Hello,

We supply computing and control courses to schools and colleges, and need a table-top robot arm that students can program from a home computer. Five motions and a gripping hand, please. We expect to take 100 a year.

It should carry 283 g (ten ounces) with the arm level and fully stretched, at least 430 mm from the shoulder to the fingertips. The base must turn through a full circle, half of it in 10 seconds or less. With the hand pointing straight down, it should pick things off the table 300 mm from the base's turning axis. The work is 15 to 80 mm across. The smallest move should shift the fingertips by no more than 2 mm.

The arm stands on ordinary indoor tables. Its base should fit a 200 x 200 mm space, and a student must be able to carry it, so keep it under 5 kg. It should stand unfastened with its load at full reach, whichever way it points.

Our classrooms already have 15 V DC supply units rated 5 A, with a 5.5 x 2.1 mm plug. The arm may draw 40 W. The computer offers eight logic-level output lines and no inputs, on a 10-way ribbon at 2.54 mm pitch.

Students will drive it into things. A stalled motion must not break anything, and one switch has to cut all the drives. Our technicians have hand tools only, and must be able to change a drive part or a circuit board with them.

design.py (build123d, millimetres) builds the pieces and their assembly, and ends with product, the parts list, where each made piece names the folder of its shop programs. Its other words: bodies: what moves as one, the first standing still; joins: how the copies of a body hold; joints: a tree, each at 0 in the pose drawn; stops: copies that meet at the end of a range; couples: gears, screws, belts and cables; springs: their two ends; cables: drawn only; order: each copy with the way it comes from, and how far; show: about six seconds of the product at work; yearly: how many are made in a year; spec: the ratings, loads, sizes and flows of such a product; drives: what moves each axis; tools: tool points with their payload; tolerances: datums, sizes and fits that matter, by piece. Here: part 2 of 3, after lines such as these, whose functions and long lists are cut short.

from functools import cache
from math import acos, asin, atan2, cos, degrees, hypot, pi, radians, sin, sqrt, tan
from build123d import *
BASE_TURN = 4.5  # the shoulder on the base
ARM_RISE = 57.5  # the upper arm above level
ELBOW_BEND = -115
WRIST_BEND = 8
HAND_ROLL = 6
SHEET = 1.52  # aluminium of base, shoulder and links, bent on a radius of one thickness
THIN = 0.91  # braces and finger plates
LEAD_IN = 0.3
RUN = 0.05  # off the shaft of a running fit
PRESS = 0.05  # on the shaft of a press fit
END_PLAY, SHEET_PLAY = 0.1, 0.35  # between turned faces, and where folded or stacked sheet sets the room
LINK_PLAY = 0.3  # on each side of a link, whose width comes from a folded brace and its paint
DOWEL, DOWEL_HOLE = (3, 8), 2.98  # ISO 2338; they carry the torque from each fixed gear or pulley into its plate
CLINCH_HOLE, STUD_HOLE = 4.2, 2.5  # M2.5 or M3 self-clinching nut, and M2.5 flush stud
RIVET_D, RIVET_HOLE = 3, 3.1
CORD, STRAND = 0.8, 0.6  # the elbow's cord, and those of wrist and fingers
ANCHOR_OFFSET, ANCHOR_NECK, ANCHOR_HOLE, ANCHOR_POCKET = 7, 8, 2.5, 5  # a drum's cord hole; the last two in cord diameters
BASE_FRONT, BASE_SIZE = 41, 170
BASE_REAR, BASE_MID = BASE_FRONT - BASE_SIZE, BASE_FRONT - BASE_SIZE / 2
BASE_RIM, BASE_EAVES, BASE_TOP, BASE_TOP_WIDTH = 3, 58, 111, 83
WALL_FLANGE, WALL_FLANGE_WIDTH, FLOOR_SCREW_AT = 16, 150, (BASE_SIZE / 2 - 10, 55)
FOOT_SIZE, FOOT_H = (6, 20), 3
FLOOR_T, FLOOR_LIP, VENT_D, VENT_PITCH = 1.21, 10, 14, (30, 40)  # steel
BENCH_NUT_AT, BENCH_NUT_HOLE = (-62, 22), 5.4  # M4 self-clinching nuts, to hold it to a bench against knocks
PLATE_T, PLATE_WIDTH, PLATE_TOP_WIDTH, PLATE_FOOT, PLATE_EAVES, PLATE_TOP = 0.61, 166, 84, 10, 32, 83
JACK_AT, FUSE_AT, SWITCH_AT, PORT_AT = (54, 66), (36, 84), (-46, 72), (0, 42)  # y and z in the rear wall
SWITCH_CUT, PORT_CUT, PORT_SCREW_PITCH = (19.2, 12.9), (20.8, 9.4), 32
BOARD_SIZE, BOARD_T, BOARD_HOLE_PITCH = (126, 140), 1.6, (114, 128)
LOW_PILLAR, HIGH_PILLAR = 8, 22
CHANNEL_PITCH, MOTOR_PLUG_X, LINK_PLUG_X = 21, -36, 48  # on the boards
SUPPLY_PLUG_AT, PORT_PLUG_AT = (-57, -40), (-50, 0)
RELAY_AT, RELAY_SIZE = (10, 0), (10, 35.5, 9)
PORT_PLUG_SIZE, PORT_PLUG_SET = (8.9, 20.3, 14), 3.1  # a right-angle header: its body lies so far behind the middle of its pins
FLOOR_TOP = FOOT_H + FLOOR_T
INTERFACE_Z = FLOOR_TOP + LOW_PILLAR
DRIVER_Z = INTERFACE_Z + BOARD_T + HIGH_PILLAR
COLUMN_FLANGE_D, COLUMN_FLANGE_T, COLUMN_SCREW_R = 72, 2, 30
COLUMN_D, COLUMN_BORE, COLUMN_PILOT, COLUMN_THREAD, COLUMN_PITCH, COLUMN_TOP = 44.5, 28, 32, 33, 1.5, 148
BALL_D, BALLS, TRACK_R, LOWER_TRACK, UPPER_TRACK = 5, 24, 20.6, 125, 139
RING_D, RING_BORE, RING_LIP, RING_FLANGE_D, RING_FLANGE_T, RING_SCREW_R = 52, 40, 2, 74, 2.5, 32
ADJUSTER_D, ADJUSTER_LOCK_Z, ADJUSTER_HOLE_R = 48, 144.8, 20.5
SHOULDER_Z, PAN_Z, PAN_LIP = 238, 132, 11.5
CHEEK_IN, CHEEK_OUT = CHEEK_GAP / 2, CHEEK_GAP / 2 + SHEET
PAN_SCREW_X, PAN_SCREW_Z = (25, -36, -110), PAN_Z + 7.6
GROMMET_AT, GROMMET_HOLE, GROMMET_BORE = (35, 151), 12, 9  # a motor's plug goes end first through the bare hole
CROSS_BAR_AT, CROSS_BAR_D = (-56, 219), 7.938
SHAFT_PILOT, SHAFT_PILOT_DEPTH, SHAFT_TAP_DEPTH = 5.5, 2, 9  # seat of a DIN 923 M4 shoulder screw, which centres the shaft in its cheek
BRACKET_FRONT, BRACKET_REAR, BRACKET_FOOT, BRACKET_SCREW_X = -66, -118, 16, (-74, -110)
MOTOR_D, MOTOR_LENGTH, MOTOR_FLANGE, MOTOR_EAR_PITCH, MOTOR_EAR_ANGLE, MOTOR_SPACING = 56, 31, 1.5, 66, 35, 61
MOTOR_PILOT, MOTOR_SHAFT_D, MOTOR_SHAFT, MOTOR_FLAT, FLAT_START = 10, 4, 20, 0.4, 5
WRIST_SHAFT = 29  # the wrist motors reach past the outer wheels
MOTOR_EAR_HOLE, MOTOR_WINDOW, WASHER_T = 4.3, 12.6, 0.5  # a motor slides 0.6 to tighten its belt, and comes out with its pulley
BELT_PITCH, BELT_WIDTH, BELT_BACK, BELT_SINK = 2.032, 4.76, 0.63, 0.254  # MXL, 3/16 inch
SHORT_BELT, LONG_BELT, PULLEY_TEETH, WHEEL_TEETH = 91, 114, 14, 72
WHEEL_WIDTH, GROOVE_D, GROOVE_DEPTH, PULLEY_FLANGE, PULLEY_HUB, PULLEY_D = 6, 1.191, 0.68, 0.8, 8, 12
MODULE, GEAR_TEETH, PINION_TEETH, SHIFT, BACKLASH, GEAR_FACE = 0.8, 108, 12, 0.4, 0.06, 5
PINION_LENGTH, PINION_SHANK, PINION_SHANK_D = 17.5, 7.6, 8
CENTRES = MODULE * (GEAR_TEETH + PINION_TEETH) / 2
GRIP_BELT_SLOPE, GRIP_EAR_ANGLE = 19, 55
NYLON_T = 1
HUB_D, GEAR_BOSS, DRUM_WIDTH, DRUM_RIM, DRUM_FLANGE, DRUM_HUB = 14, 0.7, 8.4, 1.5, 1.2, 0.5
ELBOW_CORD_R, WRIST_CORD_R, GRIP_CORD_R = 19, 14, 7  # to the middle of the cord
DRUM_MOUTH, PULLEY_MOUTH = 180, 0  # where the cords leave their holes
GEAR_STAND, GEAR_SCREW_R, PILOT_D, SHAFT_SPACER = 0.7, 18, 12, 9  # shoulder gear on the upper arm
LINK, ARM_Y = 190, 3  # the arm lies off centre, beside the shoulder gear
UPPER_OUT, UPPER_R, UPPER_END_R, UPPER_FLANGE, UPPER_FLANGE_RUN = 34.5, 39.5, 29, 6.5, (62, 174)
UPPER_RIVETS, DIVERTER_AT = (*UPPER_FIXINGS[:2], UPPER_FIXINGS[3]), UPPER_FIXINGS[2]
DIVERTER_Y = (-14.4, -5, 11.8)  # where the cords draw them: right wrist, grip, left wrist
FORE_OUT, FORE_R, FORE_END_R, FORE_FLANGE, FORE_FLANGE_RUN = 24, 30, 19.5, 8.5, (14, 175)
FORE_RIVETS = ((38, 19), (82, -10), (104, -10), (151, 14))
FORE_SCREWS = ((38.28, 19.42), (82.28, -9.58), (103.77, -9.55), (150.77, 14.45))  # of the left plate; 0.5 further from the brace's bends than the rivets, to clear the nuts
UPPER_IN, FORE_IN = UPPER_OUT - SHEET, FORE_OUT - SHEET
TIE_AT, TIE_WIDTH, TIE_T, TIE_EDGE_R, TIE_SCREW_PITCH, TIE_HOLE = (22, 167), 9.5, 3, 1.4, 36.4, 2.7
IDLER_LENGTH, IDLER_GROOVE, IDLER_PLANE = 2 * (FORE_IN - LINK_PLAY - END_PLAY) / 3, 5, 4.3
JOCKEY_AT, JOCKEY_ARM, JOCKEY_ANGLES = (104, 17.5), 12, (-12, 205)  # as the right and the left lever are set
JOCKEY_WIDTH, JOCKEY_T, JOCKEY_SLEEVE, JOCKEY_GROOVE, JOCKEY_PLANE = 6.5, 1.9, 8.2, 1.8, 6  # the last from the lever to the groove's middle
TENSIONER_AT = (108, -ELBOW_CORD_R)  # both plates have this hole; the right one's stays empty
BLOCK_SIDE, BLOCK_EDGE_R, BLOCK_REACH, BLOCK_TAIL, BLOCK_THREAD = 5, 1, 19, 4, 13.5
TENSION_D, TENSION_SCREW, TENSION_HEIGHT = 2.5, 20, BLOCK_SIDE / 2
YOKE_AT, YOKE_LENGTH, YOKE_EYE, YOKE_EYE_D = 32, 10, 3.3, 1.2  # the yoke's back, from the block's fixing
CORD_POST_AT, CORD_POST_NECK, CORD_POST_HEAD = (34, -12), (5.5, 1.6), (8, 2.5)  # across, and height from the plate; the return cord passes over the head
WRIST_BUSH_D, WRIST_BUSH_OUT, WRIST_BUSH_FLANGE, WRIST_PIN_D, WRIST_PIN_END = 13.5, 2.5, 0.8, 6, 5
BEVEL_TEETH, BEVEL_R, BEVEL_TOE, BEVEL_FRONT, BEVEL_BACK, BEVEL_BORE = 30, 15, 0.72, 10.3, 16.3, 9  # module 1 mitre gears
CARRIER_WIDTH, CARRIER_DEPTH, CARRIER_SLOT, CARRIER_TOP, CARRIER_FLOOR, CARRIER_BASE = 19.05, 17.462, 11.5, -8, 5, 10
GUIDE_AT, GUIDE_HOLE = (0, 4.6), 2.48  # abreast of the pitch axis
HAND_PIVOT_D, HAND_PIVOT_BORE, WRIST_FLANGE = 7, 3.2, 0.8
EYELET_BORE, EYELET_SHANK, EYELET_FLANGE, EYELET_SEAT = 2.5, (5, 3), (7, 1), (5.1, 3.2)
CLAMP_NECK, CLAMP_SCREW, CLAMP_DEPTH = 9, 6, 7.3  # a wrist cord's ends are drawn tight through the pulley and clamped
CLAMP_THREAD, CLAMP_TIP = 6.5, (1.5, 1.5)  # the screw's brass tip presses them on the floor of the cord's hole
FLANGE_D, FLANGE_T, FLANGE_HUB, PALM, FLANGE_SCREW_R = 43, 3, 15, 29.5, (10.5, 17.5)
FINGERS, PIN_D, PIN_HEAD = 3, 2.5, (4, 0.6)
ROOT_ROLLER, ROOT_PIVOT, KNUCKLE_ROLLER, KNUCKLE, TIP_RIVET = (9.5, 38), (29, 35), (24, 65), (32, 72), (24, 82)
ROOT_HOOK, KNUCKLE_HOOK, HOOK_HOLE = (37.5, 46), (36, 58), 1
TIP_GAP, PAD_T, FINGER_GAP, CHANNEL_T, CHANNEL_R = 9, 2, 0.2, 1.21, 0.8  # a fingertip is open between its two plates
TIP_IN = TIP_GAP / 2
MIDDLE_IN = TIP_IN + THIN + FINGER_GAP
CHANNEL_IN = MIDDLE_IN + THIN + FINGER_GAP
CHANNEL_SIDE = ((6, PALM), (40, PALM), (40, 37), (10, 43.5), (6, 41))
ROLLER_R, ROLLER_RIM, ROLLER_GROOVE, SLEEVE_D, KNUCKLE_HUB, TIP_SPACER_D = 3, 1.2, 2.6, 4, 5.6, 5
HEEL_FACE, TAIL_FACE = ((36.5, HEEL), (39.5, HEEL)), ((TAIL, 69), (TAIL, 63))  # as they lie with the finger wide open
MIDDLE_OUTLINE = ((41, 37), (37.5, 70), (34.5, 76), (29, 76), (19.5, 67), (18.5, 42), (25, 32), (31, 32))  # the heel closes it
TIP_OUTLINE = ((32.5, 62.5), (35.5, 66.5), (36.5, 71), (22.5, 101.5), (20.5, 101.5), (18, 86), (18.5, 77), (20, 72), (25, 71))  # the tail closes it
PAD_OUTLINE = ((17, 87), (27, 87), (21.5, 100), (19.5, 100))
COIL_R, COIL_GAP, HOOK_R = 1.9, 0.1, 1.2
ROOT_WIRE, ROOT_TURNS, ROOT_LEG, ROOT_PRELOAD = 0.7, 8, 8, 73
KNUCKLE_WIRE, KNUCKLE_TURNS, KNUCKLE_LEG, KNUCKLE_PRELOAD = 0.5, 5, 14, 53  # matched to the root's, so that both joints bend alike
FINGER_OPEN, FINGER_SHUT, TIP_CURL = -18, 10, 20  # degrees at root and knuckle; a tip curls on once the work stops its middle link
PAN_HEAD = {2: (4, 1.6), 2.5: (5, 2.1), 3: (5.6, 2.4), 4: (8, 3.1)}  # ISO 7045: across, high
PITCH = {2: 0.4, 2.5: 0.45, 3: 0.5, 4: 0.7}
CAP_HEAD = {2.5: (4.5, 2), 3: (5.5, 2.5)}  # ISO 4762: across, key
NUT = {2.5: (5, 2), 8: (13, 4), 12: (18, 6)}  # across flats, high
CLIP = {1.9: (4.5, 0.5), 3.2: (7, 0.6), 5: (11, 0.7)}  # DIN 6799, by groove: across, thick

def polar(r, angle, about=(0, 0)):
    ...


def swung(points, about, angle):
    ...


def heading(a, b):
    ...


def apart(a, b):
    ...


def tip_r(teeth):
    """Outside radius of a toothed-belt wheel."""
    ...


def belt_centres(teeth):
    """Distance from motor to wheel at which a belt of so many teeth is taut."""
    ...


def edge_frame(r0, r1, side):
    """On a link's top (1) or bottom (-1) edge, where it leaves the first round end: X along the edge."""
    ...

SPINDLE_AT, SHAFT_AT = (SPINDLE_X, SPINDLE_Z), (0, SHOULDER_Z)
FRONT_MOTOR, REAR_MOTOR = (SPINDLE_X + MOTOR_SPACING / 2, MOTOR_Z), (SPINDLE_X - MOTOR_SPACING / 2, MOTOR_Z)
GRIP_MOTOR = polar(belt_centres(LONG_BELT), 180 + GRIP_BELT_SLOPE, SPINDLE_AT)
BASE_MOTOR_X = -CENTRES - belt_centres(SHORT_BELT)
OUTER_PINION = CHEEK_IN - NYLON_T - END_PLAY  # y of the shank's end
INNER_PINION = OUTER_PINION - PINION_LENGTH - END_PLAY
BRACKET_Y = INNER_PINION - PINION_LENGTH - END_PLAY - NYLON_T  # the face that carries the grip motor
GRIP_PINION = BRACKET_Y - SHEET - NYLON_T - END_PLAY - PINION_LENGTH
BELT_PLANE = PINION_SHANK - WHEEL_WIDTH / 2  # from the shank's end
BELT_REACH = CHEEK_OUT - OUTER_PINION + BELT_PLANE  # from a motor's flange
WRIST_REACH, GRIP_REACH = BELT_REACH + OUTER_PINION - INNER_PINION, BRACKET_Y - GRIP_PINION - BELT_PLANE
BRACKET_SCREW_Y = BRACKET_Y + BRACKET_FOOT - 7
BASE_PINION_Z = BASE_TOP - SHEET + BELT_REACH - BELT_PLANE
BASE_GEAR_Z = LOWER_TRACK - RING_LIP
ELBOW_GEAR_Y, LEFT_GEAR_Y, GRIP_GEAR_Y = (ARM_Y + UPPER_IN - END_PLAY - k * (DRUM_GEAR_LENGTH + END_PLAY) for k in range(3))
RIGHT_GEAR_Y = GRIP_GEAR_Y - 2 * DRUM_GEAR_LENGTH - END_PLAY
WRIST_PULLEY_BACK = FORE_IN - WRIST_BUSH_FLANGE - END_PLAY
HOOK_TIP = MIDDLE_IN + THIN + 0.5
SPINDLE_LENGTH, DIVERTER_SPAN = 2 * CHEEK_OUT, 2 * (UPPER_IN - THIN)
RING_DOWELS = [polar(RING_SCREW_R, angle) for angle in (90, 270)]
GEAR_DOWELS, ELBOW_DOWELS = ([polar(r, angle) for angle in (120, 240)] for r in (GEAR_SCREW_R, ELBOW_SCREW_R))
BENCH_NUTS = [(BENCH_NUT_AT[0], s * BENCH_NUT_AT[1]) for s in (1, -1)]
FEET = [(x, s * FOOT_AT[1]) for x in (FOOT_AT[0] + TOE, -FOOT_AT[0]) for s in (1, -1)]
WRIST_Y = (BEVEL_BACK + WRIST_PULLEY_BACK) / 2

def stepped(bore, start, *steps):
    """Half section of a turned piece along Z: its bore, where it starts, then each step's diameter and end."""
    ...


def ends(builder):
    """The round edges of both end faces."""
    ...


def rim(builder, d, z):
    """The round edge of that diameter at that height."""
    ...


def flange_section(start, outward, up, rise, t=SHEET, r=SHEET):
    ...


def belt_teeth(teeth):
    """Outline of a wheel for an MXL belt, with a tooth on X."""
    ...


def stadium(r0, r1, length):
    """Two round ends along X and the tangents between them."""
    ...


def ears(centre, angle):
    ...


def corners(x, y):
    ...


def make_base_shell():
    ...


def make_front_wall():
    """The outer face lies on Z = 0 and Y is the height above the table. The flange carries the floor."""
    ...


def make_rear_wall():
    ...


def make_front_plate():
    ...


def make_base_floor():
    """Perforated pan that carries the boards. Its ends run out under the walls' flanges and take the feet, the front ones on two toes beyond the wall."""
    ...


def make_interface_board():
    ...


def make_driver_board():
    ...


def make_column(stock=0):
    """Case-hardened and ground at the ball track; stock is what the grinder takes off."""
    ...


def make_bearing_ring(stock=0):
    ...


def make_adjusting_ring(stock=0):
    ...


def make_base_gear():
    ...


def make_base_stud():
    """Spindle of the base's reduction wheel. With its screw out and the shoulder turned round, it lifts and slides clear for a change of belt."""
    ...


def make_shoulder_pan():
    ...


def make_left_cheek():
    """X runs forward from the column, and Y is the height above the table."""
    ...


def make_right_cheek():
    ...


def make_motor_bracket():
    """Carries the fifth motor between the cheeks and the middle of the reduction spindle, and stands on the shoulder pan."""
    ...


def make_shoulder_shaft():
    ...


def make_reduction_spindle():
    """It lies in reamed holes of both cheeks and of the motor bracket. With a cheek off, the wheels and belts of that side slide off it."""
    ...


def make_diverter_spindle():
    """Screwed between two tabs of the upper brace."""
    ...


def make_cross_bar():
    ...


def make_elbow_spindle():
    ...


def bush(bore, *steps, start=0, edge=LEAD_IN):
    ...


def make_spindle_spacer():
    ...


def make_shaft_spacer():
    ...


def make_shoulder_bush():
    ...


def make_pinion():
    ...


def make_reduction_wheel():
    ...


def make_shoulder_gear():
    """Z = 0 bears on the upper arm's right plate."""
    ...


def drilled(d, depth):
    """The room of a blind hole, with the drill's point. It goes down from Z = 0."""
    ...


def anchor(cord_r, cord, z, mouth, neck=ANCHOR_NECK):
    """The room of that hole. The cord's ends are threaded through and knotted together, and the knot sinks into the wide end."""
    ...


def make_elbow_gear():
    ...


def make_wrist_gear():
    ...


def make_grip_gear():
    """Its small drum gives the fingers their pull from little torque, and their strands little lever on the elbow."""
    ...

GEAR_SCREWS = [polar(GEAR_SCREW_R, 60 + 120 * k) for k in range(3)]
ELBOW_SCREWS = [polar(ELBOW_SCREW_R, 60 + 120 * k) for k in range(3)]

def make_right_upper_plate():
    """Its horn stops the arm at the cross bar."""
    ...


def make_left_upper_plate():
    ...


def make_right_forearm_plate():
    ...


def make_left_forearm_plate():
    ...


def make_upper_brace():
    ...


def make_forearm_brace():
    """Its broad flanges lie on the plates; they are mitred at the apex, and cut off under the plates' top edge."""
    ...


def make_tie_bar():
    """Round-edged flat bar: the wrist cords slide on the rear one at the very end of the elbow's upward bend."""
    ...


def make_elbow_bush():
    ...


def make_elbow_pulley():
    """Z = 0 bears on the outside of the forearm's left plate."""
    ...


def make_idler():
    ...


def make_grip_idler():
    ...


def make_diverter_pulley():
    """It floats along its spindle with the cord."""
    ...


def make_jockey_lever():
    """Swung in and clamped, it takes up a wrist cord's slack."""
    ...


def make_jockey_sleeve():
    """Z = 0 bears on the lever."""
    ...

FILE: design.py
def make_jockey_roller():
    """Its hub holds the groove inboard, so that the cord clears the brace."""
    flange, near, far = 2 * (ROLLER_R + ROLLER_RIM), JOCKEY_PLANE - JOCKEY_GROOVE / 2, JOCKEY_PLANE + JOCKEY_GROOVE / 2
    return bush(SLEEVE_D, (2 * ROLLER_R, near - 1), (flange, near), (2 * ROLLER_R, far), (flange, JOCKEY_SLEEVE - END_PLAY), start=END_PLAY, edge=0.2)


def make_tension_block():
    """A slim link that takes the screw which tightens the elbow cord by up to 6. Its one fixing lies in the line of pull."""
    with BuildPart() as block:
        with BuildSketch(Plane.YZ.offset(-BLOCK_REACH)), Locations((0, TENSION_HEIGHT)):
            RectangleRounded(BLOCK_SIDE, BLOCK_SIDE, BLOCK_EDGE_R)
        extrude(amount=BLOCK_REACH + BLOCK_TAIL)
        Hole(TENSION_D / 2)  # M2.5
        with Locations(Location((-BLOCK_REACH, 0, TENSION_HEIGHT), (0, -90, 0))):  # M2.5
            Hole(TENSION_D / 2, BLOCK_THREAD)
            add(drilled(TENSION_D - PITCH[TENSION_D], BLOCK_THREAD + 3 * PITCH[TENSION_D]), mode=Mode.SUBTRACT)
    return block.part


def make_cord_yoke():
    """Slides on the forearm plate; the cord pulls it against the tension screw's head. The cord's end is tied as a bridle through both eyes."""
    with BuildPart() as yoke:
        Box(BLOCK_SIDE, YOKE_LENGTH, BLOCK_SIDE, align=(Align.MIN, Align.CENTER, Align.MIN))
        with Locations(Location((0, 0, TENSION_HEIGHT), (0, 90, 0))):
            Hole(TIE_HOLE / 2)
            with GridLocations(0, 2 * YOKE_EYE, 1, 2):
                Hole(YOKE_EYE_D / 2)
    return yoke.part


def make_cord_post(bore=3):
    """The elbow cord's other end is looped round its neck. Tapped M3."""
    return bush(bore, CORD_POST_NECK, CORD_POST_HEAD, edge=0.2)


# ---- Wrist
def make_wrist_bush():
    return bush(WRIST_PIN_D, (WRIST_BUSH_D + 3, 0), (WRIST_BUSH_D + PRESS, SHEET + WRIST_BUSH_OUT), start=-WRIST_BUSH_FLANGE)


def make_wrist_pin():
    with BuildPart() as pin:
        revolve(stepped(0, CARRIER_SLOT / 2 + 0.2, (WRIST_PIN_END + PRESS, CARRIER_WIDTH / 2), (WRIST_PIN_D - RUN, FORE_OUT + 1)), Axis.Z)  # knurled into the carrier
        chamfer(ends(pin), LEAD_IN)
    return pin.part


# The clamp screw enters from the groove's floor, square to the middle of the cord's hole.
CLAMP_R = WRIST_CORD_R - STRAND / 2
CLAMP_FLOOR = CLAMP_R - ANCHOR_OFFSET + ANCHOR_POCKET * STRAND / 2
CLAMP = Rot(0, 0, PULLEY_MOUTH - degrees(acos(ANCHOR_OFFSET / CLAMP_R))) * Pos(CLAMP_R, 0, WRIST_Y) * Rot(0, 90, 0)


def make_wrist_pulley():
    """Z runs out from the middle of the wrist. The spigot is knurled into a bevel gear."""
    flange = 2 * (WRIST_CORD_R + DRUM_RIM)
    with BuildPart() as pulley:
        revolve(stepped(WRIST_PIN_D, CARRIER_WIDTH / 2 + END_PLAY, (BEVEL_BORE + PRESS, BEVEL_BACK), (flange, BEVEL_BACK + WRIST_FLANGE),
                        (2 * WRIST_CORD_R - STRAND, WRIST_PULLEY_BACK - WRIST_FLANGE), (flange, WRIST_PULLEY_BACK)), Axis.Z)
        chamfer(ends(pulley), LEAD_IN)
        add(anchor(WRIST_CORD_R, STRAND, WRIST_Y, PULLEY_MOUTH, CLAMP_NECK), mode=Mode.SUBTRACT)
        with Locations(CLAMP):  # M3
            add(drilled(3 - PITCH[3], CLAMP_DEPTH), mode=Mode.SUBTRACT)
            Hole(1.5, CLAMP_THREAD)
    return pulley.part


def make_wrist_carrier():
    """X lies on the pitch axis and Z on the roll axis."""
    with BuildPart() as carrier:
        with Locations((0, 0, CARRIER_TOP)):
            Box(CARRIER_WIDTH, CARRIER_DEPTH, CARRIER_BASE - CARRIER_TOP, align=(Align.CENTER, Align.CENTER, Align.MIN))
            Box(CARRIER_SLOT, CARRIER_DEPTH, CARRIER_FLOOR - CARRIER_TOP, align=(Align.CENTER, Align.CENTER, Align.MIN), mode=Mode.SUBTRACT)
        Hole(HAND_PIVOT_D / 2)
        chamfer(rim(carrier, HAND_PIVOT_D, CARRIER_BASE), LEAD_IN)
        with BuildSketch(Plane.YZ):
            Circle(WRIST_PIN_END / 2)
            with Locations((GUIDE_AT[1], GUIDE_AT[0]), (-GUIDE_AT[1], GUIDE_AT[0])):
                Circle(GUIDE_HOLE / 2)
        extrude(amount=CARRIER_WIDTH, both=True, mode=Mode.SUBTRACT)
    return carrier.part


def make_hand_pivot(seat=True):
    """Hollow for the fingers' strands, with a seat for their eyelet; knurled into the hand's bevel gear and flange."""
    groove = CARRIER_FLOOR - END_PLAY - CLIP[5][1]
    journal = HAND_PIVOT_D - RUN
    with BuildPart() as pivot:
        add(bush(HAND_PIVOT_BORE, (journal, groove), (5, groove + CLIP[5][1] + RUN), (journal, CARRIER_BASE + RUN), (BEVEL_BORE + PRESS, PALM), start=groove - 1.1))
        if seat:
            with Locations((0, 0, PALM)):
                add(drilled(*EYELET_SEAT), mode=Mode.SUBTRACT)
    return pivot.part


FLANGE_SCREWS = [polar(r, 90 + 360 * k / FINGERS) for k in range(FINGERS) for r in FLANGE_SCREW_R]


def make_hand_flange():
    with BuildPart() as flange:
        add(bush(BEVEL_BORE, (FLANGE_HUB, PALM - FLANGE_T), (FLANGE_D, PALM), start=BEVEL_BACK))
        with Locations(*FLANGE_SCREWS):
            Hole(TIE_HOLE / 2, PALM)
    return flange.part


# ---- Fingers: X is r, Y is a
def make_finger_base():
    inner, outer, bend = CHANNEL_SIDE[0][0], CHANNEL_SIDE[1][0], CHANNEL_T + CHANNEL_R
    with BuildPart() as channel:
        with Locations((inner, PALM, 0)):
            Box(outer - inner, CHANNEL_T, 2 * (CHANNEL_IN - CHANNEL_R), align=(Align.MIN, Align.MIN, Align.CENTER))
        for s in (1, -1):
            extrude(flange_section((inner, PALM, s * (CHANNEL_IN - CHANNEL_R)), (0, 0, s), (0, 1, 0), 20, CHANNEL_T, CHANNEL_R), outer - inner, dir=(1, 0, 0))
        with BuildSketch() as side:
            Polygon(*CHANNEL_SIDE, align=None)
            fillet([v for v in side.vertices() if v.Y > PALM + bend], 1.5)
            with Locations(ROOT_ROLLER, ROOT_PIVOT):
                Circle(PIN_D / 2, mode=Mode.SUBTRACT)
        extrude(amount=2 * CHANNEL_IN, both=True, mode=Mode.INTERSECT)
        with Locations(*[Location((r, PALM, 0), (90, 0, 0)) for r in FLANGE_SCREW_R]):
            Hole(CLINCH_HOLE / 2, CHANNEL_T)
    return channel.part


def flat(outline, t, holes=(), corner=0.5):
    with BuildPart() as plate:
        with BuildSketch() as face:
            Polygon(*outline, align=None)
            fillet(face.vertices(), corner)
            for d, places in holes:
                with Locations(*places):
                    Circle(d / 2, mode=Mode.SUBTRACT)
        extrude(amount=t, dir=(0, 0, 1))
    return plate.part


def make_middle_plate():
    return flat([*MIDDLE_OUTLINE, *swung(HEEL_FACE, ROOT_PIVOT, -FINGER_OPEN)], THIN, [(PIN_D, [ROOT_PIVOT, KNUCKLE]), (2.1, [KNUCKLE_ROLLER]), (HOOK_HOLE, [ROOT_HOOK, KNUCKLE_HOOK])], 1)


def make_tip_plate():
    return flat([*TIP_OUTLINE, *swung(TAIL_FACE, KNUCKLE, -FINGER_OPEN)], THIN, [(PIN_D, [KNUCKLE]), (RIVET_HOLE, [TIP_RIVET])], 1)


def make_pad():
    """Each tip plate has one on its inner face, standing 1 proud of the gripping edge."""
    return flat(PAD_OUTLINE, PAD_T)


def finger_pin(grip):
    """A headed pin with a groove for an E-clip; Z = 0 is under the head."""
    groove = grip + SHEET_PLAY
    clip_end = groove + CLIP[1.9][1] + RUN
    with BuildPart() as pin:
        revolve(stepped(0, -PIN_HEAD[1], (PIN_HEAD[0], 0), (PIN_D - RUN, groove), (1.9, clip_end), (PIN_D - RUN, clip_end + 0.7)), Axis.Z)
        chamfer(ends(pin), 0.2)
    return pin.part


def make_root_pin():
    return finger_pin(2 * (CHANNEL_IN + CHANNEL_T))


def make_knuckle_pin():
    return finger_pin(2 * (MIDDLE_IN + THIN))


def grooved_roller(bore, hub, room):
    """A grooved roller for a cord, about its middle, for so much room between two walls."""
    half, flange = room / 2 - END_PLAY, 2 * (ROLLER_R + ROLLER_RIM)
    return bush(bore, (hub, -ROLLER_GROOVE / 2 - 1), (flange, -ROLLER_GROOVE / 2), (2 * ROLLER_R, ROLLER_GROOVE / 2), (flange, ROLLER_GROOVE / 2 + 1), (hub, half), start=-half, edge=0.2)


def make_root_roller():
    return grooved_roller(PIN_D + 0.1, 5, 2 * CHANNEL_IN - SHEET_PLAY)


def make_guide_roller():
    """Plain, so that the two stand close; the hand pivot's bore keeps the strands on their middle."""
    half = CARRIER_SLOT / 2 - END_PLAY
    return bush(PIN_D + 0.1, (2 * ROLLER_R, half), start=-half, edge=0.2)


def make_knuckle_roller():
    return grooved_roller(SLEEVE_D, KNUCKLE_HUB, 2 * MIDDLE_IN)


def make_roller_sleeve():
    return bush(2.1, (SLEEVE_D - RUN, MIDDLE_IN), start=-MIDDLE_IN, edge=0.15)


def make_tip_spacer():
    return bush(RIVET_HOLE, (TIP_SPACER_D, TIP_IN), start=-TIP_IN, edge=0.15)


def spring_shape(pivot, hook, leg_heading, leg, turns, way):
    """A torsion spring that winds up as the finger shuts: length of the free leg, degrees of coil, and length of the hooked leg."""
    hook_leg = sqrt(apart(pivot, hook) ** 2 - COIL_R**2)
    out = heading(pivot, hook) + way * degrees(atan2(COIL_R, hook_leg))
    return leg, turns * 360 + (way * (out - leg_heading)) % 360, hook_leg


# The root spring's free leg bears on the channel's web, the knuckle spring's on the tip's spacer.
ROOT_LEG_HEADING = degrees(asin((ROOT_PIVOT[1] - PALM - CHANNEL_T - ROOT_WIRE / 2) / hypot(ROOT_LEG, COIL_R)) - atan2(COIL_R, ROOT_LEG))
KNUCKLE_LEG_HEADING = heading(TIP_RIVET, KNUCKLE) + degrees(asin((COIL_R + TIP_SPACER_D / 2 + KNUCKLE_WIRE / 2) / apart(TIP_RIVET, KNUCKLE)))
ROOT_SPRING = spring_shape(ROOT_PIVOT, ROOT_HOOK, ROOT_LEG_HEADING, ROOT_LEG, ROOT_TURNS, 1)
KNUCKLE_SPRING = spring_shape(KNUCKLE, KNUCKLE_HOOK, KNUCKLE_LEG_HEADING, KNUCKLE_LEG, KNUCKLE_TURNS, -1)
# The free leg's place along the pin: the coil lies against the far plate, which keeps the hook in its hole.
ROOT_START, KNUCKLE_START = ROOT_WIRE / 2 + END_PLAY - MIDDLE_IN, KNUCKLE_WIRE / 2 + END_PLAY - TIP_IN


def torsion_spring(wire, start, leg, coil, hook_leg):
    """About Z. The free leg comes in along X, and the hook points along Z."""
    pitch = wire + COIL_GAP
    with BuildPart() as spring:
        with BuildLine() as path:
            turns = add(Edge.make_helix(pitch, pitch * coil / 360, COIL_R, center=(0, 0, start)).rotate(Axis.Z, -90)).edge()
            free, out = Line(turns @ 0 - Vector(leg, 0), turns @ 0), Vector(polar(1, coil))
            hooked = Line(turns @ 1, turns @ 1 + out * (hook_leg - HOOK_R))
            bend = TangentArc(hooked @ 1, hooked @ 1 + (out + Vector(0, 0, 1)) * HOOK_R, tangent=out)
            Line(bend @ 1, bend @ 1 + Vector(0, 0, HOOK_TIP - (bend @ 1).Z))
        with BuildSketch(Plane(free @ 0, z_dir=free % 0)):
            Circle(wire / 2)
        sweep(path=path.wire())
    return spring.part


def make_root_spring():
    return torsion_spring(ROOT_WIRE, ROOT_START, *ROOT_SPRING)


def make_knuckle_spring():
    return torsion_spring(KNUCKLE_WIRE, KNUCKLE_START, *KNUCKLE_SPRING)


# ---- Bought parts
BOTTOM, TOP = (Align.CENTER, Align.CENTER, Align.MIN), (Align.CENTER, Align.CENTER, Align.MAX)
ROTOR_D, ROTOR_SPAN, END_PLATE = 26, (-27, -5), 1


def make_motor():
    """Two stator cups and the flange. Z = 0 is the mounting face."""
    back, seam = END_PLATE - MOTOR_LENGTH, -(MOTOR_LENGTH + MOTOR_FLANGE) / 2
    with BuildPart() as motor:
        revolve(stepped(MOTOR_SHAFT_D + RUN, back, (MOTOR_D, seam - 2), (MOTOR_D - 1.2, seam - 1), (MOTOR_D, seam + 1), (MOTOR_D - 1.2, seam + 2), (MOTOR_D, 0), (MOTOR_PILOT, SHEET)), Axis.Z)
        chamfer(rim(motor, MOTOR_D, back), 0.8)
        with BuildSketch():
            for turn in (0, 180):
                add(stadium(MOTOR_D / 2 - 4, 4.5, MOTOR_EAR_PITCH / 2), rotation=turn)
            Circle(MOTOR_D / 2 - 6, mode=Mode.SUBTRACT)
            with Locations(*ears((0, 0), 0)):
                Circle(MOTOR_EAR_HOLE / 2, mode=Mode.SUBTRACT)
        extrude(amount=-MOTOR_FLANGE)
        revolve(stepped(0, ROTOR_SPAN[0] - END_PLAY, (ROTOR_D + 0.6, ROTOR_SPAN[1] + END_PLAY)), Axis.Z, mode=Mode.SUBTRACT)
    return motor.part


def make_motor_end_plate():
    with BuildPart() as plate:
        revolve(stepped(11, -MOTOR_LENGTH, (MOTOR_D - 2, END_PLATE - MOTOR_LENGTH)), Axis.Z)
    return plate.part


def make_motor_rotor(shaft=MOTOR_SHAFT):
    with BuildPart() as rotor:
        revolve(stepped(0, -MOTOR_LENGTH - 2, (MOTOR_SHAFT_D, ROTOR_SPAN[0]), (ROTOR_D, ROTOR_SPAN[1]), (MOTOR_SHAFT_D, shaft)), Axis.Z)
        chamfer(ends(rotor), LEAD_IN)
        with Locations((MOTOR_SHAFT_D / 2 - MOTOR_FLAT, 0, FLAT_START)):
            Box(1, MOTOR_SHAFT_D, shaft, align=(Align.MIN, Align.CENTER, Align.MIN), mode=Mode.SUBTRACT)
    return rotor.part


PULLEY_SCREW_Z = WHEEL_WIDTH / 2 + PULLEY_FLANGE + PULLEY_HUB / 2


def make_motor_pulley():
    """Z = 0 is the belt's middle."""
    half = WHEEL_WIDTH / 2
    with BuildPart() as pulley:
        extrude(belt_teeth(PULLEY_TEETH), half, both=True)
        revolve(stepped(0, -half - PULLEY_FLANGE, (PULLEY_D, -half)), Axis.Z)
        revolve(stepped(0, half, (PULLEY_D, half + PULLEY_FLANGE + PULLEY_HUB)), Axis.Z)
        Hole(MOTOR_SHAFT_D / 2 + 0.01)
        with Locations(Location((PULLEY_D / 2, 0, PULLEY_SCREW_Z), (0, 90, 0))):
            Hole(1.5, PULLEY_D / 2)
    return pulley.part


def make_belt(teeth):
    """The wheel is on the origin and the motor on X."""
    wheel, pulley, centres = tip_r(WHEEL_TEETH), tip_r(PULLEY_TEETH), belt_centres(teeth)
    with BuildPart() as belt:
        extrude(stadium(wheel + BELT_BACK, pulley + BELT_BACK, centres) - stadium(wheel, pulley, centres), BELT_WIDTH / 2, both=True)
    return belt.part


def make_bevel_gear():
    """The pitch cone's apex is on the origin, and a tooth lies on X."""
    cone = lambda depth, scale=1: (scale * (BEVEL_R - depth / sqrt(2)), scale * (BEVEL_R + depth / sqrt(2)))
    gap = ((-1.3, 1.44), (-0.5, 1.06), (0, 0.85), (0.6, 0.66), (1.25, 0.5))  # depth under the pitch cone, half width
    toe = cone(1.5, BEVEL_TOE)
    with BuildPart() as gear:
        with BuildSketch(Plane.XZ):
            Polygon((BEVEL_BORE / 2, BEVEL_FRONT), (7, BEVEL_FRONT), (7, toe[1]), toe, cone(-1, BEVEL_TOE), cone(-1), (2 * BEVEL_R - BEVEL_BACK, BEVEL_BACK), (BEVEL_BORE / 2, BEVEL_BACK), align=None)
        revolve(axis=Axis.Z)
        outline = [*gap, *[(depth, -half) for depth, half in gap[::-1]]]
        space = Solid.make_loft([Wire.make_polygon([(cone(d, k)[0], w * k, cone(d, k)[1]) for d, w in outline]) for k in (BEVEL_TOE - 0.02, 1.02)], ruled=True)
        with PolarLocations(0, BEVEL_TEETH, 180 / BEVEL_TEETH):
            add(space, mode=Mode.SUBTRACT)
    return gear.part


def make_screw(d, length):
    across, high = PAN_HEAD[d]
    with BuildPart() as screw:
        revolve(stepped(0, -length, (d, 0), (across, high)), Axis.Z)
        fillet(rim(screw, across, high), high * 0.55)
        chamfer(rim(screw, d, -length), d * 0.12)
        with BuildSketch(Plane.XY.offset(high)):
            Rectangle(across / 2, d / 5)
            Rectangle(d / 5, across / 2)
        extrude(amount=-high * 0.6, mode=Mode.SUBTRACT)
    return screw.part


def make_set_screw(length):
    with BuildPart() as screw:
        Cylinder(1.5, length, align=TOP)
        chamfer(rim(screw, 3, -length), 0.36)
        with BuildSketch():
            RegularPolygon(0.75, 6, major_radius=False)
        extrude(amount=-1.5, mode=Mode.SUBTRACT)
    return screw.part


def make_clamp_screw():
    """A set screw with a brass tip, which counts in its length."""
    across, long = CLAMP_TIP
    with BuildPart() as screw:
        add(make_set_screw(CLAMP_SCREW - long))
        with Locations((0, 0, long - CLAMP_SCREW)):
            Cylinder(across / 2, long, align=TOP)
    return screw.part


def hexagon(across, high, bore):
    with BuildPart() as nut:
        with BuildSketch():
            RegularPolygon(across / 2, 6, major_radius=False)
            Circle(bore / 2, mode=Mode.SUBTRACT)
        extrude(amount=high)
    return nut.part


def make_nut(d):
    return hexagon(*NUT[d], d)


def make_cap_screw(d, length):
    across, key = CAP_HEAD[d]
    with BuildPart() as screw:
        revolve(stepped(0, -length, (d, 0), (across, d)), Axis.Z)
        chamfer(rim(screw, d, -length) + rim(screw, across, d), d * 0.12)
        with BuildSketch(Plane.XY.offset(d)):
            RegularPolygon(key / 2, 6, major_radius=False)
        extrude(amount=-d / 2, mode=Mode.SUBTRACT)
    return screw.part


def make_shoulder_screw():
    """DIN 923 M4 with a shoulder 3 long."""
    with BuildPart() as screw:
        revolve(stepped(0, -9, (4, -3), (SHAFT_PILOT - 0.03, 0), (8.5, 2.4)), Axis.Z)
        chamfer(rim(screw, 4, -9) + rim(screw, SHAFT_PILOT - 0.03, -3), LEAD_IN)
        fillet(rim(screw, 8.5, 2.4), 1)
        with Locations((0, 0, 2.4)):
            Box(9, 1.2, 1.2, align=TOP, mode=Mode.SUBTRACT)
    return screw.part


def make_dowel():
    with BuildPart() as dowel:
        Cylinder(DOWEL[0] / 2, DOWEL[1], align=BOTTOM)
        chamfer(ends(dowel), LEAD_IN)
    return dowel.part


def make_eyelet():
    """The strands fan out over its rounded mouth. Z = 0 is under the flange."""
    with BuildPart() as eyelet:
        revolve(stepped(EYELET_BORE, -EYELET_SHANK[1], (EYELET_SHANK[0], 0), EYELET_FLANGE), Axis.Z)
        fillet(rim(eyelet, EYELET_BORE, EYELET_FLANGE[1]), 2)
        fillet(rim(eyelet, EYELET_BORE, -EYELET_SHANK[1]), 0.8)
    return eyelet.part


def make_pillar(length, stud=0):
    with BuildPart() as pillar:
        add(hexagon(5.5, length, 3))
        if stud:
            revolve(stepped(0, -stud, (3, length - 8)), Axis.Z)
    return pillar.part


def turned(bore, start, *steps):
    with BuildPart() as part:
        revolve(stepped(bore, start, *steps), Axis.Z)
    return part.part


def make_clinch_nut(d):
    return turned(d, -0.9, (CLINCH_HOLE, 0), (6.3, 1.5))


def make_clip(groove):
    across, thick = CLIP[groove]
    with BuildPart() as clip:
        with BuildSketch():
            Circle(across / 2)
            Circle(groove / 2, mode=Mode.SUBTRACT)
            Rectangle(across, 0.83 * groove, align=(Align.MIN, Align.CENTER), mode=Mode.SUBTRACT)
        extrude(amount=thick)
    return clip.part


def make_rivet(d, grip):
    """A tubular or blind rivet as set, through Z = 0 to -grip."""
    with BuildPart() as rivet:
        revolve(stepped(d * 0.55, -grip - d * 0.4, (d * 1.6, -grip), (d, 0), (d * 1.9, d * 0.3)), Axis.Z)
        fillet(rim(rivet, d * 1.9, d * 0.3) + rim(rivet, d * 1.6, -grip - d * 0.4), d * 0.22)
    return rivet.part


def make_ball():
    with BuildPart() as ball:
        Sphere(BALL_D / 2)
    return ball.part


def make_foot():
    with BuildPart() as foot:
        with BuildSketch():
            RectangleRounded(*FOOT_SIZE, 1)
        extrude(amount=-FOOT_H)
    return foot.part


def make_switch():
    with BuildPart() as switch:
        Box(21, 15, 2, align=BOTTOM)
        Box(19, 12.7, 11, align=TOP)
        Box(7.8, 4.8, 17.1, align=TOP)
        with BuildSketch(Plane.XZ):
            Polygon((-8.3, 2), (8.3, 2), (8.3, 5), (-8.3, 3), align=None)
        extrude(amount=5, both=True)
    return switch.part


def make_port():
    """A 10-way box header at 2.54 pitch, with two M3 ears. Z = 0 bears on the inside of the wall."""
    with BuildPart() as port:
        with Locations((0, 0, 3)):
            Box(PORT_CUT[0] - 0.4, PORT_CUT[1] - 0.4, 14, align=TOP)
            Box(17.9, 6.4, 6.5, align=TOP, mode=Mode.SUBTRACT)
            with GridLocations(2.54, 2.54, 5, 2), Locations((0, 0, -0.5)):
                Box(0.64, 0.64, 6, align=TOP)
        with BuildSketch():
            SlotCenterToCenter(PORT_SCREW_PITCH, 8)
            Rectangle(19, 9, mode=Mode.SUBTRACT)
            with GridLocations(PORT_SCREW_PITCH, 0, 2, 1):
                Circle(1.5, mode=Mode.SUBTRACT)
        extrude(amount=-4.5)
    return port.part


def make_relay():
    with BuildPart() as relay:
        Box(*RELAY_SIZE, align=BOTTOM)
    return relay.part


def make_plug(width, length, height):
    """A keyed header with its plug in it, which draws out along Z."""
    with BuildPart() as plug:
        Box(width, length, height * 0.7, align=BOTTOM)
        Box(width - 1.6, length - 2.4, height, align=BOTTOM)
        with Locations((width / 2 - 0.8, 0, 0)):
            Box(1.6, 3, height * 0.85, align=BOTTOM)
    return plug.part


# ---- Frames. A side frame has X and Y in the arm's plane, and Z toward the right side (-y).
FLIP = Rot(180, 0, 0)
BASE = Rot(0, 0, -BASE_TURN)
SIDE = Location(Plane.XZ)
UPPER = SIDE * Pos(0, SHOULDER_Z, -ARM_Y) * Rot(0, 0, ARM_RISE)
FORE = UPPER * Pos(LINK, 0) * Rot(0, 0, ELBOW_BEND)
WRIST = FORE * Pos(LINK, 0) * Rot(0, 0, WRIST_BEND)
CARRIER = WRIST * Rot(0, 90, 0)
HAND = CARRIER * Rot(0, 0, HAND_ROLL)
FINGER = [HAND * Rot(0, 0, 90 + 360 * k / FINGERS) * Rot(90, 0, 0) for k in range(FINGERS)]
FRONT_WALL = BASE * Location(Plane((BASE_FRONT, 0, 0), x_dir=(0, -1, 0), z_dir=(-1, 0, 0)))
REAR_WALL = BASE * Location(Plane((BASE_REAR, 0, 0), x_dir=(0, 1, 0), z_dir=(1, 0, 0)))
FLOOR = BASE * Pos(BASE_MID, 0)
FORE_EDGE = FORE * edge_frame(FORE_R, FORE_END_R, 1)
TENSIONER = FORE * Pos(*TENSIONER_AT, -FORE_OUT) * FLIP
SIDES = (-1, 1)  # right, left


def on(frame, at, y, way=1, turn=0):
    """A place at a point of a side frame, y to the left of it, with Z toward the left (way 1) or the right (-1)."""
    return frame * Pos(*at, -y) * Rot(0, 0, turn) * (FLIP if way > 0 else Location())


def pinion_turn(toward_pinion, gear_turn):
    """The angle at which a pinion meshes with a gear that has a tooth at gear_turn."""
    return toward_pinion + 180 + 180 / PINION_TEETH - (gear_turn - toward_pinion) * GEAR_TEETH / PINION_TEETH


# The six drives, in this order: base, shoulder, elbow, right wrist, left wrist, grip.
DRIVES = ("base", "shoulder", "elbow", "right wrist", "left wrist", "grip")
MESH = pinion_turn(heading(SHAFT_AT, SPINDLE_AT), ARM_RISE)
MOTORS = [BASE * Pos(BASE_MOTOR_X, 0, BASE_TOP - SHEET) * Rot(0, 0, 90),
          *[on(SIDE, at, s * CHEEK_OUT, -s, MOTOR_EAR_ANGLE) for at in (FRONT_MOTOR, REAR_MOTOR) for s in SIDES],
          on(SIDE, GRIP_MOTOR, BRACKET_Y, -1, GRIP_EAR_ANGLE)]
PINIONS = [BASE * Pos(-CENTRES, 0, BASE_PINION_Z) * Rot(0, 0, pinion_turn(180, BASE_TURN)),
           *[on(SIDE, SPINDLE_AT, s * y, -s, MESH) for y in (OUTER_PINION, INNER_PINION) for s in SIDES],
           on(SIDE, SPINDLE_AT, GRIP_PINION, 1, MESH)]
PULLEYS = [*[motor * Pos(0, 0, BELT_REACH) for motor in MOTORS[:3]],
           *[motor * Pos(0, 0, reach) * FLIP for motor, reach in zip(MOTORS[3:], (WRIST_REACH, WRIST_REACH, GRIP_REACH))]]
THRUST_WASHERS = [*[on(SIDE, SPINDLE_AT, s * CHEEK_IN, -s) for s in SIDES], on(SIDE, SPINDLE_AT, BRACKET_Y - SHEET, -1), on(SIDE, SPINDLE_AT, BRACKET_Y)]
BELTS = [Location(Plane((pinion * Pos(0, 0, BELT_PLANE)).position, x_dir=pulley.position - (pinion * Pos(0, 0, BELT_PLANE)).position, z_dir=pinion.z_axis.direction))
         for pinion, pulley in zip(PINIONS, PULLEYS)]
MOTOR_EARS = [motor * Pos(*ear) for motor in MOTORS for ear in ears((0, 0), 0)]
COLUMN_SCREWS = [BASE * Pos(*polar(COLUMN_SCREW_R, 45 + 90 * k)) for k in range(4)]
FLOOR_SCREWS = [FLOOR * Pos(*at, FOOT_H) for at in corners(*FLOOR_SCREW_AT)]
PILLARS = [FLOOR * Pos(*at) for at in corners(BOARD_HOLE_PITCH[0] / 2, BOARD_HOLE_PITCH[1] / 2)]
CHANNEL_Y = [CHANNEL_PITCH * (k - 2.5) for k in range(len(DRIVES))]

MOTOR_PLUGS = [FLOOR * Pos(MOTOR_PLUG_X, y, DRIVER_Z + BOARD_T) for y in CHANNEL_Y]
LINK_PLUGS = [FLOOR * Pos(LINK_PLUG_X, 0, z + BOARD_T) for z in (INTERFACE_Z, DRIVER_Z)]
SUPPLY_PLUG = FLOOR * Pos(*SUPPLY_PLUG_AT, DRIVER_Z + BOARD_T)
PORT_PLUG = FLOOR * Pos(PORT_PLUG_AT[0] - PORT_PLUG_SET, PORT_PLUG_AT[1], INTERFACE_Z + BOARD_T + PORT_PLUG_SIZE[0] / 2) * Rot(0, -90, 0)
JACK, FUSE, SWITCH = (REAR_WALL * Pos(*at) * FLIP for at in (JACK_AT, FUSE_AT, SWITCH_AT))
PORT = REAR_WALL * Pos(*PORT_AT, SHEET) * FLIP
LEVERS = [on(FORE, JOCKEY_AT, s * FORE_IN, -s, angle) for s, angle in zip(SIDES, JOCKEY_ANGLES)]
JOCKEYS = [lever * Pos(JOCKEY_ARM, 0, JOCKEY_T) for lever in LEVERS]
GUIDES = [on(WRIST, (GUIDE_AT[0], s * GUIDE_AT[1]), 0) for s in SIDES]
ROOT_SPRINGS = [on(finger, ROOT_PIVOT, 0, -1, ROOT_LEG_HEADING) for finger in FINGER]
KNUCKLE_SPRINGS = [on(finger, KNUCKLE, 0, 1, KNUCKLE_LEG_HEADING) for finger in FINGER]
ROOT_OUT, MIDDLE_OUT, TIP_OUT = CHANNEL_IN + CHANNEL_T, MIDDLE_IN + THIN, TIP_IN + THIN

if __name__ == "__main__":
    screw = {size: make_screw(*size) for size in ((2, 10), (2.5, 4), (2.5, 6), (3, 4), (3, 5), (3, 6), (3, 8), (3, 12))}
    nut, clinch_nut, finger_nut, set_screw = make_nut(2.5), make_clinch_nut(3), make_clinch_nut(2.5), make_set_screw(4)
    motor, end_plate, rotor, pulley, belt = make_motor(), make_motor_end_plate(), make_motor_rotor(), make_motor_pulley(), make_belt(SHORT_BELT)
    pinion, wheel, wrist_gear, bevel, ball = make_pinion(), make_reduction_wheel(), make_wrist_gear(), make_bevel_gear(), make_ball()
    foot, low_pillar, high_pillar = make_foot(), make_pillar(LOW_PILLAR), make_pillar(HIGH_PILLAR, 5)
    motor_plug, link_plug = make_plug(5.8, 17.4, 9.8), make_plug(8.9, 40.6, 14)
    wrist_rotor, cap_screw, shoulder_screw, torque_dowel = make_motor_rotor(WRIST_SHAFT), make_cap_screw(3, 5), make_shoulder_screw(), make_dowel()
    bench_nut, clamp_screw = turned(4, -0.9, (BENCH_NUT_HOLE, 0), (7.9, 2)), make_clamp_screw()
    diverter, jockey_sleeve, jockey_roller, stud = make_diverter_pulley(), make_jockey_sleeve(), make_jockey_roller(), turned(0, 0, (STUD_HOLE, 6))
    grommet = turned(GROMMET_BORE, -1.2, (GROMMET_HOLE + 2.5, 0), (GROMMET_HOLE, SHEET), (GROMMET_HOLE + 2.5, SHEET + 1.2))
    nylon_washer, washer, small_washer = turned(5.3, 0, (10, NYLON_T)), turned(3.2, 0, (7, WASHER_T)), turned(2.2, 0, (5, 0.3))
    shaft_spacer, idler, tie_bar, lever = make_shaft_spacer(), make_idler(), make_tie_bar(), make_jockey_lever()
    brace_rivet, knuckle_rivet, tip_rivet = make_rivet(RIVET_D, SHEET + THIN), make_rivet(2, 2 * MIDDLE_OUT), make_rivet(RIVET_D, 2 * TIP_OUT)
    wrist_bush, wrist_pin, wrist_pulley, guide_roller = make_wrist_bush(), make_wrist_pin(), make_wrist_pulley(), make_guide_roller()
    dowel, pin_clip = turned(0, 0, (PIN_D, 18)), make_clip(1.9)
    finger_base, middle_plate, tip_plate, pad = make_finger_base(), make_middle_plate(), make_tip_plate(), make_pad()
    root_pin, knuckle_pin, root_roller, knuckle_roller = make_root_pin(), make_knuckle_pin(), make_root_roller(), make_knuckle_roller()
    sleeve, tip_spacer, root_spring, knuckle_spring = make_roller_sleeve(), make_tip_spacer(), make_root_spring(), make_knuckle_spring()

    assembly = Compound(children=[
        BASE * make_base_shell(),  # Base shell-1
        FRONT_WALL * make_front_wall(),  # Front wall-1
        REAR_WALL * make_rear_wall(),  # Rear wall-1
        FRONT_WALL * Pos(0, 0, -PLATE_T) * make_front_plate(),  # Front plate-1
        FLOOR * Pos(0, 0, FOOT_H) * make_base_floor(),  # Base floor-1
        *[FLOOR * Pos(*at, FOOT_H) * foot for at in FEET],  # Foot
        *[FLOOR * Pos(*at, FLOOR_TOP) * bench_nut for at in BENCH_NUTS],  # Bench nut
        *[place * Pos(0, 0, FLOOR_T + SHEET) * clinch_nut for place in FLOOR_SCREWS],  # Floor nut
        *[place * FLIP * screw[3, 5] for place in FLOOR_SCREWS],  # Floor screw
        *[place * Pos(0, 0, FLOOR_TOP) * low_pillar for place in PILLARS],  # Low pillar
        *[place * Pos(0, 0, INTERFACE_Z + BOARD_T) * high_pillar for place in PILLARS],  # High pillar
        *[place * Pos(0, 0, FOOT_H) * FLIP * screw[3, 5] for place in PILLARS],  # Pillar screw
        *[place * Pos(0, 0, DRIVER_Z + BOARD_T) * screw[3, 6] for place in PILLARS],  # Board screw
        FLOOR * Pos(0, 0, INTERFACE_Z) * make_interface_board(),  # Interface board-1
        FLOOR * Pos(0, 0, DRIVER_Z) * make_driver_board(),  # Driver board-1
        *[place * motor_plug for place in MOTOR_PLUGS],  # Motor plug
        *[place * link_plug for place in LINK_PLUGS],  # Link plug
        SUPPLY_PLUG * make_plug(8.5, 7.9, 14),  # Supply plug-1
        FLOOR * Pos(*RELAY_AT, DRIVER_Z + BOARD_T) * make_relay(),  # Relay-1
        PORT_PLUG * make_plug(*PORT_PLUG_SIZE),  # Port plug-1
        JACK * (turned(0, -13, (6.5, -8), (8, 0), (10, 2)) - turned(2, -7, (5.6, 2))),  # Supply socket-1
        JACK * Pos(0, 0, -SHEET) * FLIP * make_nut(8),  # Socket nut-1
        FUSE * turned(0, -24, (4, -19), (10, -10), (12, 0), (15, 2.5), (11, 9)),  # Fuse holder-1
        FUSE * Pos(0, 0, -SHEET) * FLIP * make_nut(12),  # Fuse nut-1
        SWITCH * make_switch(),  # Switch-1
        PORT * make_port(),  # Computer port-1
        *[PORT * Pos(s * PORT_SCREW_PITCH / 2, 0, SHEET) * screw[3, 6] for s in SIDES],  # Port screw
        BASE * make_column(),  # Column-1
        *[place * Pos(0, 0, BASE_TOP - SHEET) * FLIP * clinch_nut for place in COLUMN_SCREWS],  # Column nut
        *[place * Pos(0, 0, BASE_TOP + COLUMN_FLANGE_T) * screw[3, 6] for place in COLUMN_SCREWS],  # Column screw
        *[Pos(*polar(TRACK_R, 360 * k / BALLS), z) * ball for z in (LOWER_TRACK, UPPER_TRACK) for k in range(BALLS)],  # Ball
        Rot(0, 0, -90) * make_adjusting_ring(),  # Adjusting ring-1
        Pos(COLUMN_THREAD / 2 + 6, 0, ADJUSTER_LOCK_Z) * Rot(0, 90, 0) * make_set_screw(6),  # Lock screw-1
        BASE * Pos(-CENTRES, 0, BASE_TOP) * make_base_stud(),  # Base stud-1
        BASE * Pos(-CENTRES, 0, BASE_TOP - SHEET) * FLIP * washer,  # Stud washer-1
        BASE * Pos(-CENTRES, 0, BASE_TOP - SHEET - WASHER_T) * FLIP * screw[3, 6],  # Stud screw-1
        BASE * Pos(-CENTRES, 0, BASE_PINION_Z + PINION_LENGTH + END_PLAY) * make_clip(3.2),  # Stud clip-1
        *[place * motor for place in MOTORS],  # Motor
        *[place * end_plate for place in MOTORS],  # Motor end plate
        *[place * rotor for place in (*MOTORS[:3], MOTORS[5])],  # Motor rotor
        *[place * wrist_rotor for place in MOTORS[3:5]],  # Wrist rotor
        *[place * Pos(0, 0, SHEET) * clinch_nut for place in MOTOR_EARS],  # Motor nut
        *[place * Pos(0, 0, -MOTOR_FLANGE) * FLIP * washer for place in MOTOR_EARS],  # Motor washer
        *[place * Pos(0, 0, -MOTOR_FLANGE - WASHER_T) * FLIP * screw[3, 5] for place in MOTOR_EARS[:10]],  # Motor screw
        *[place * Pos(0, 0, -MOTOR_FLANGE - WASHER_T) * FLIP * cap_screw for place in MOTOR_EARS[10:]],  # Grip motor screw
        *[place * pulley for place in PULLEYS],  # Motor pulley
        *[place * Pos(MOTOR_SHAFT_D / 2 - MOTOR_FLAT + 4, 0, PULLEY_SCREW_Z) * Rot(0, 90, 0) * set_screw for place in PULLEYS],  # Pulley screw
        *[place * belt for place in BELTS[:5]],  # Short belt
        BELTS[5] * make_belt(LONG_BELT),  # Long belt-1
        *[place * pinion for place in PINIONS],  # Pinion
        *[place * Pos(0, 0, PINION_SHANK - WHEEL_WIDTH) * wheel for place in PINIONS],  # Reduction wheel
        make_bearing_ring(),  # Bearing ring-1
        Pos(0, 0, BASE_GEAR_Z) * make_base_gear(),  # Base gear-1
        *[Pos(*polar(RING_SCREW_R, 45 + 90 * k), PAN_Z + SHEET + RING_FLANGE_T) * screw[3, 12] for k in range(4)],  # Ring screw
        *[Pos(*at, PAN_Z + SHEET) * FLIP * torque_dowel for at in RING_DOWELS],  # Ring dowel
        Pos(0, 0, PAN_Z) * make_shoulder_pan(),  # Shoulder pan-1
        on(SIDE, (0, 0), -CHEEK_IN, -1) * make_right_cheek(),  # Right cheek-1
        on(SIDE, (0, 0), CHEEK_OUT, -1) * make_left_cheek(),  # Left cheek-1
        *[on(SIDE, GROMMET_AT, s * CHEEK_IN, s) * grommet for s in SIDES],  # Grommet
        *[on(SIDE, (x, PAN_SCREW_Z), s * CHEEK_OUT, s) * screw[3, 5] for s in SIDES for x in PAN_SCREW_X],  # Pan screw
        *[on(SIDE, (x, PAN_SCREW_Z), s * (CHEEK_IN - SHEET), -s) * clinch_nut for s in SIDES for x in PAN_SCREW_X],  # Pan nut
        on(SIDE, (0, 0), BRACKET_Y, -1) * make_motor_bracket(),  # Motor bracket-1
        *[Pos(x, BRACKET_SCREW_Y, PAN_Z) * FLIP * screw[3, 5] for x in BRACKET_SCREW_X],  # Bracket screw
        *[Pos(x, BRACKET_SCREW_Y, PAN_Z + 2 * SHEET) * clinch_nut for x in BRACKET_SCREW_X],  # Bracket nut
        on(SIDE, CROSS_BAR_AT, -CHEEK_IN) * make_cross_bar(),  # Cross bar-1
        on(SIDE, SPINDLE_AT, CHEEK_OUT, -1) * make_reduction_spindle(),  # Reduction spindle-1
        *[on(SIDE, CROSS_BAR_AT, s * CHEEK_OUT, s) * screw[3, 8] for s in SIDES],  # Cheek screw
        *[on(SIDE, SPINDLE_AT, s * CHEEK_OUT, s) * washer for s in SIDES],  # Spindle washer
        *[on(SIDE, SPINDLE_AT, s * (CHEEK_OUT + WASHER_T), s) * screw[3, 6] for s in SIDES],  # Spindle screw
        *[place * nylon_washer for place in THRUST_WASHERS],  # Thrust washer
        on(SIDE, SPINDLE_AT, GRIP_PINION - END_PLAY, -1) * make_spindle_spacer(),  # Spindle spacer-1
        on(SIDE, SHAFT_AT, -CHEEK_IN) * make_shoulder_shaft(),  # Shoulder shaft-1
        *[on(SIDE, SHAFT_AT, s * CHEEK_OUT, s) * shoulder_screw for s in SIDES],  # Shaft screw
        *[on(SIDE, SHAFT_AT, y) * shaft_spacer for y in (LINK_PLAY - CHEEK_IN, RIGHT_GEAR_Y - END_PLAY - SHAFT_SPACER)],  # Shaft spacer
        on(SIDE, SHAFT_AT, ELBOW_GEAR_Y, -1, ARM_RISE) * make_elbow_gear(),  # Elbow gear-1
        *[on(SIDE, SHAFT_AT, y, way, ARM_RISE) * wrist_gear for y, way in ((RIGHT_GEAR_Y, 1), (LEFT_GEAR_Y, -1))],  # Wrist gear
        on(SIDE, SHAFT_AT, GRIP_GEAR_Y, -1, ARM_RISE) * make_grip_gear(),  # Grip gear-1
        on(UPPER, (0, 0), -UPPER_OUT, -1) * make_right_upper_plate(),  # Right upper plate-1
        on(UPPER, (0, 0), UPPER_OUT, -1) * make_left_upper_plate(),  # Left upper plate-1
        on(UPPER, (0, 0), -UPPER_OUT, -1) * make_shoulder_gear(),  # Shoulder gear-1
        *[on(UPPER, at, -UPPER_IN) * screw[3, 8] for at in GEAR_SCREWS],  # Gear screw
        *[on(UPPER, at, -UPPER_IN, -1) * torque_dowel for at in GEAR_DOWELS],  # Gear dowel
        on(UPPER, (0, 0), UPPER_OUT) * make_shoulder_bush(),  # Shoulder bush-1
        UPPER * make_upper_brace(),  # Upper brace-1
        *[on(UPPER, at, s * UPPER_OUT, s) * brace_rivet for s in SIDES for at in UPPER_RIVETS],  # Upper rivet
        on(UPPER, DIVERTER_AT, -DIVERTER_SPAN / 2) * make_diverter_spindle(),  # Diverter spindle-1
        *[on(UPPER, DIVERTER_AT, y) * diverter for y in DIVERTER_Y],  # Diverter pulley
        *[on(UPPER, DIVERTER_AT, s * UPPER_OUT, s) * screw[3, 8] for s in SIDES],  # Diverter screw
        on(UPPER, (LINK, 0), -UPPER_IN) * make_elbow_spindle(),  # Elbow spindle-1
        *[on(UPPER, (LINK, 0), s * UPPER_OUT, s) * washer for s in SIDES],  # Elbow washer
        *[on(UPPER, (LINK, 0), s * (UPPER_OUT + WASHER_T), s) * screw[3, 8] for s in SIDES],  # Elbow screw
        *[on(FORE, (0, 0), s * (IDLER_LENGTH / 2 + END_PLAY), s) * idler for s in SIDES],  # Idler
        on(FORE, (0, 0), -IDLER_LENGTH / 2) * make_grip_idler(),  # Grip idler-1
        on(FORE, (0, 0), -FORE_OUT, -1) * make_right_forearm_plate(),  # Right forearm plate-1
        on(FORE, (0, 0), FORE_OUT, -1) * make_left_forearm_plate(),  # Left forearm plate-1
        on(FORE, (0, 0), -FORE_OUT, -1) * make_elbow_bush(),  # Elbow bush-1
        on(FORE, (0, 0), FORE_OUT) * make_elbow_pulley(),  # Elbow pulley-1
        *[on(FORE, at, FORE_IN, -1) * screw[3, 8] for at in ELBOW_SCREWS],  # Elbow pulley screw
        *[on(FORE, at, FORE_IN) * torque_dowel for at in ELBOW_DOWELS],  # Elbow dowel
        FORE * make_forearm_brace(),  # Forearm brace-1
        *[on(FORE, at, -FORE_OUT, -1) * brace_rivet for at in FORE_RIVETS],  # Forearm rivet
        *[on(FORE, at, FORE_IN - THIN, -1) * clinch_nut for at in FORE_SCREWS],  # Brace nut
        *[on(FORE, at, FORE_OUT) * screw[3, 4] for at in FORE_SCREWS],  # Brace screw
        *[FORE_EDGE * Pos(u, -SHEET) * Rot(90, 0, 0) * tie_bar for u in TIE_AT],  # Tie bar
        *[FORE_EDGE * Pos(u, 0, -s * TIE_SCREW_PITCH / 2) * Rot(-90, 0, 0) * screw[2.5, 4] for s in SIDES for u in TIE_AT],  # Tie screw
        *[place * lever for place in LEVERS],  # Jockey lever
        *[place * Pos(0, 0, -SHEET) * stud for place in LEVERS],  # Lever stud
        *[place * Pos(0, 0, JOCKEY_T) * nut for place in LEVERS],  # Lever nut
        *[place * jockey_sleeve for place in JOCKEYS],  # Jockey sleeve
        *[place * jockey_roller for place in JOCKEYS],  # Jockey roller
        *[place * Pos(0, 0, JOCKEY_SLEEVE) * small_washer for place in JOCKEYS],  # Jockey washer
        *[place * Pos(0, 0, JOCKEY_SLEEVE + 0.3) * screw[2, 10] for place in JOCKEYS],  # Jockey screw
        TENSIONER * make_tension_block(),  # Tension block-1
        on(FORE, TENSIONER_AT, FORE_IN, -1) * screw[2.5, 6],  # Block screw-1
        TENSIONER * Pos(-YOKE_AT, 0, TENSION_HEIGHT) * Rot(0, -90, 0) * make_cap_screw(TENSION_D, TENSION_SCREW),  # Tension screw-1
        TENSIONER * Pos(-YOKE_AT, 0) * make_cord_yoke(),  # Cord yoke-1
        on(FORE, CORD_POST_AT, FORE_OUT) * make_cord_post(),  # Cord post-1
        on(FORE, CORD_POST_AT, FORE_IN, -1) * screw[3, 4],  # Post screw-1
        *[on(FORE, (LINK, 0), s * FORE_IN, s) * wrist_bush for s in SIDES],  # Wrist bush
        CARRIER * make_wrist_carrier(),  # Wrist carrier-1
        *[on(WRIST, (0, 0), 0, s) * wrist_pin for s in SIDES],  # Wrist pin
        *[place * Pos(0, 0, -9) * dowel for place in GUIDES],  # Guide pin
        *[place * guide_roller for place in GUIDES],  # Guide roller
        *[on(WRIST, (0, 0), 0, s) * wrist_pulley for s in SIDES],  # Wrist pulley
        *[on(WRIST, (0, 0), 0, s) * CLAMP * Pos(0, 0, CLAMP_SCREW + STRAND / 2 - CLAMP_FLOOR) * clamp_screw for s in SIDES],  # Cord clamp screw
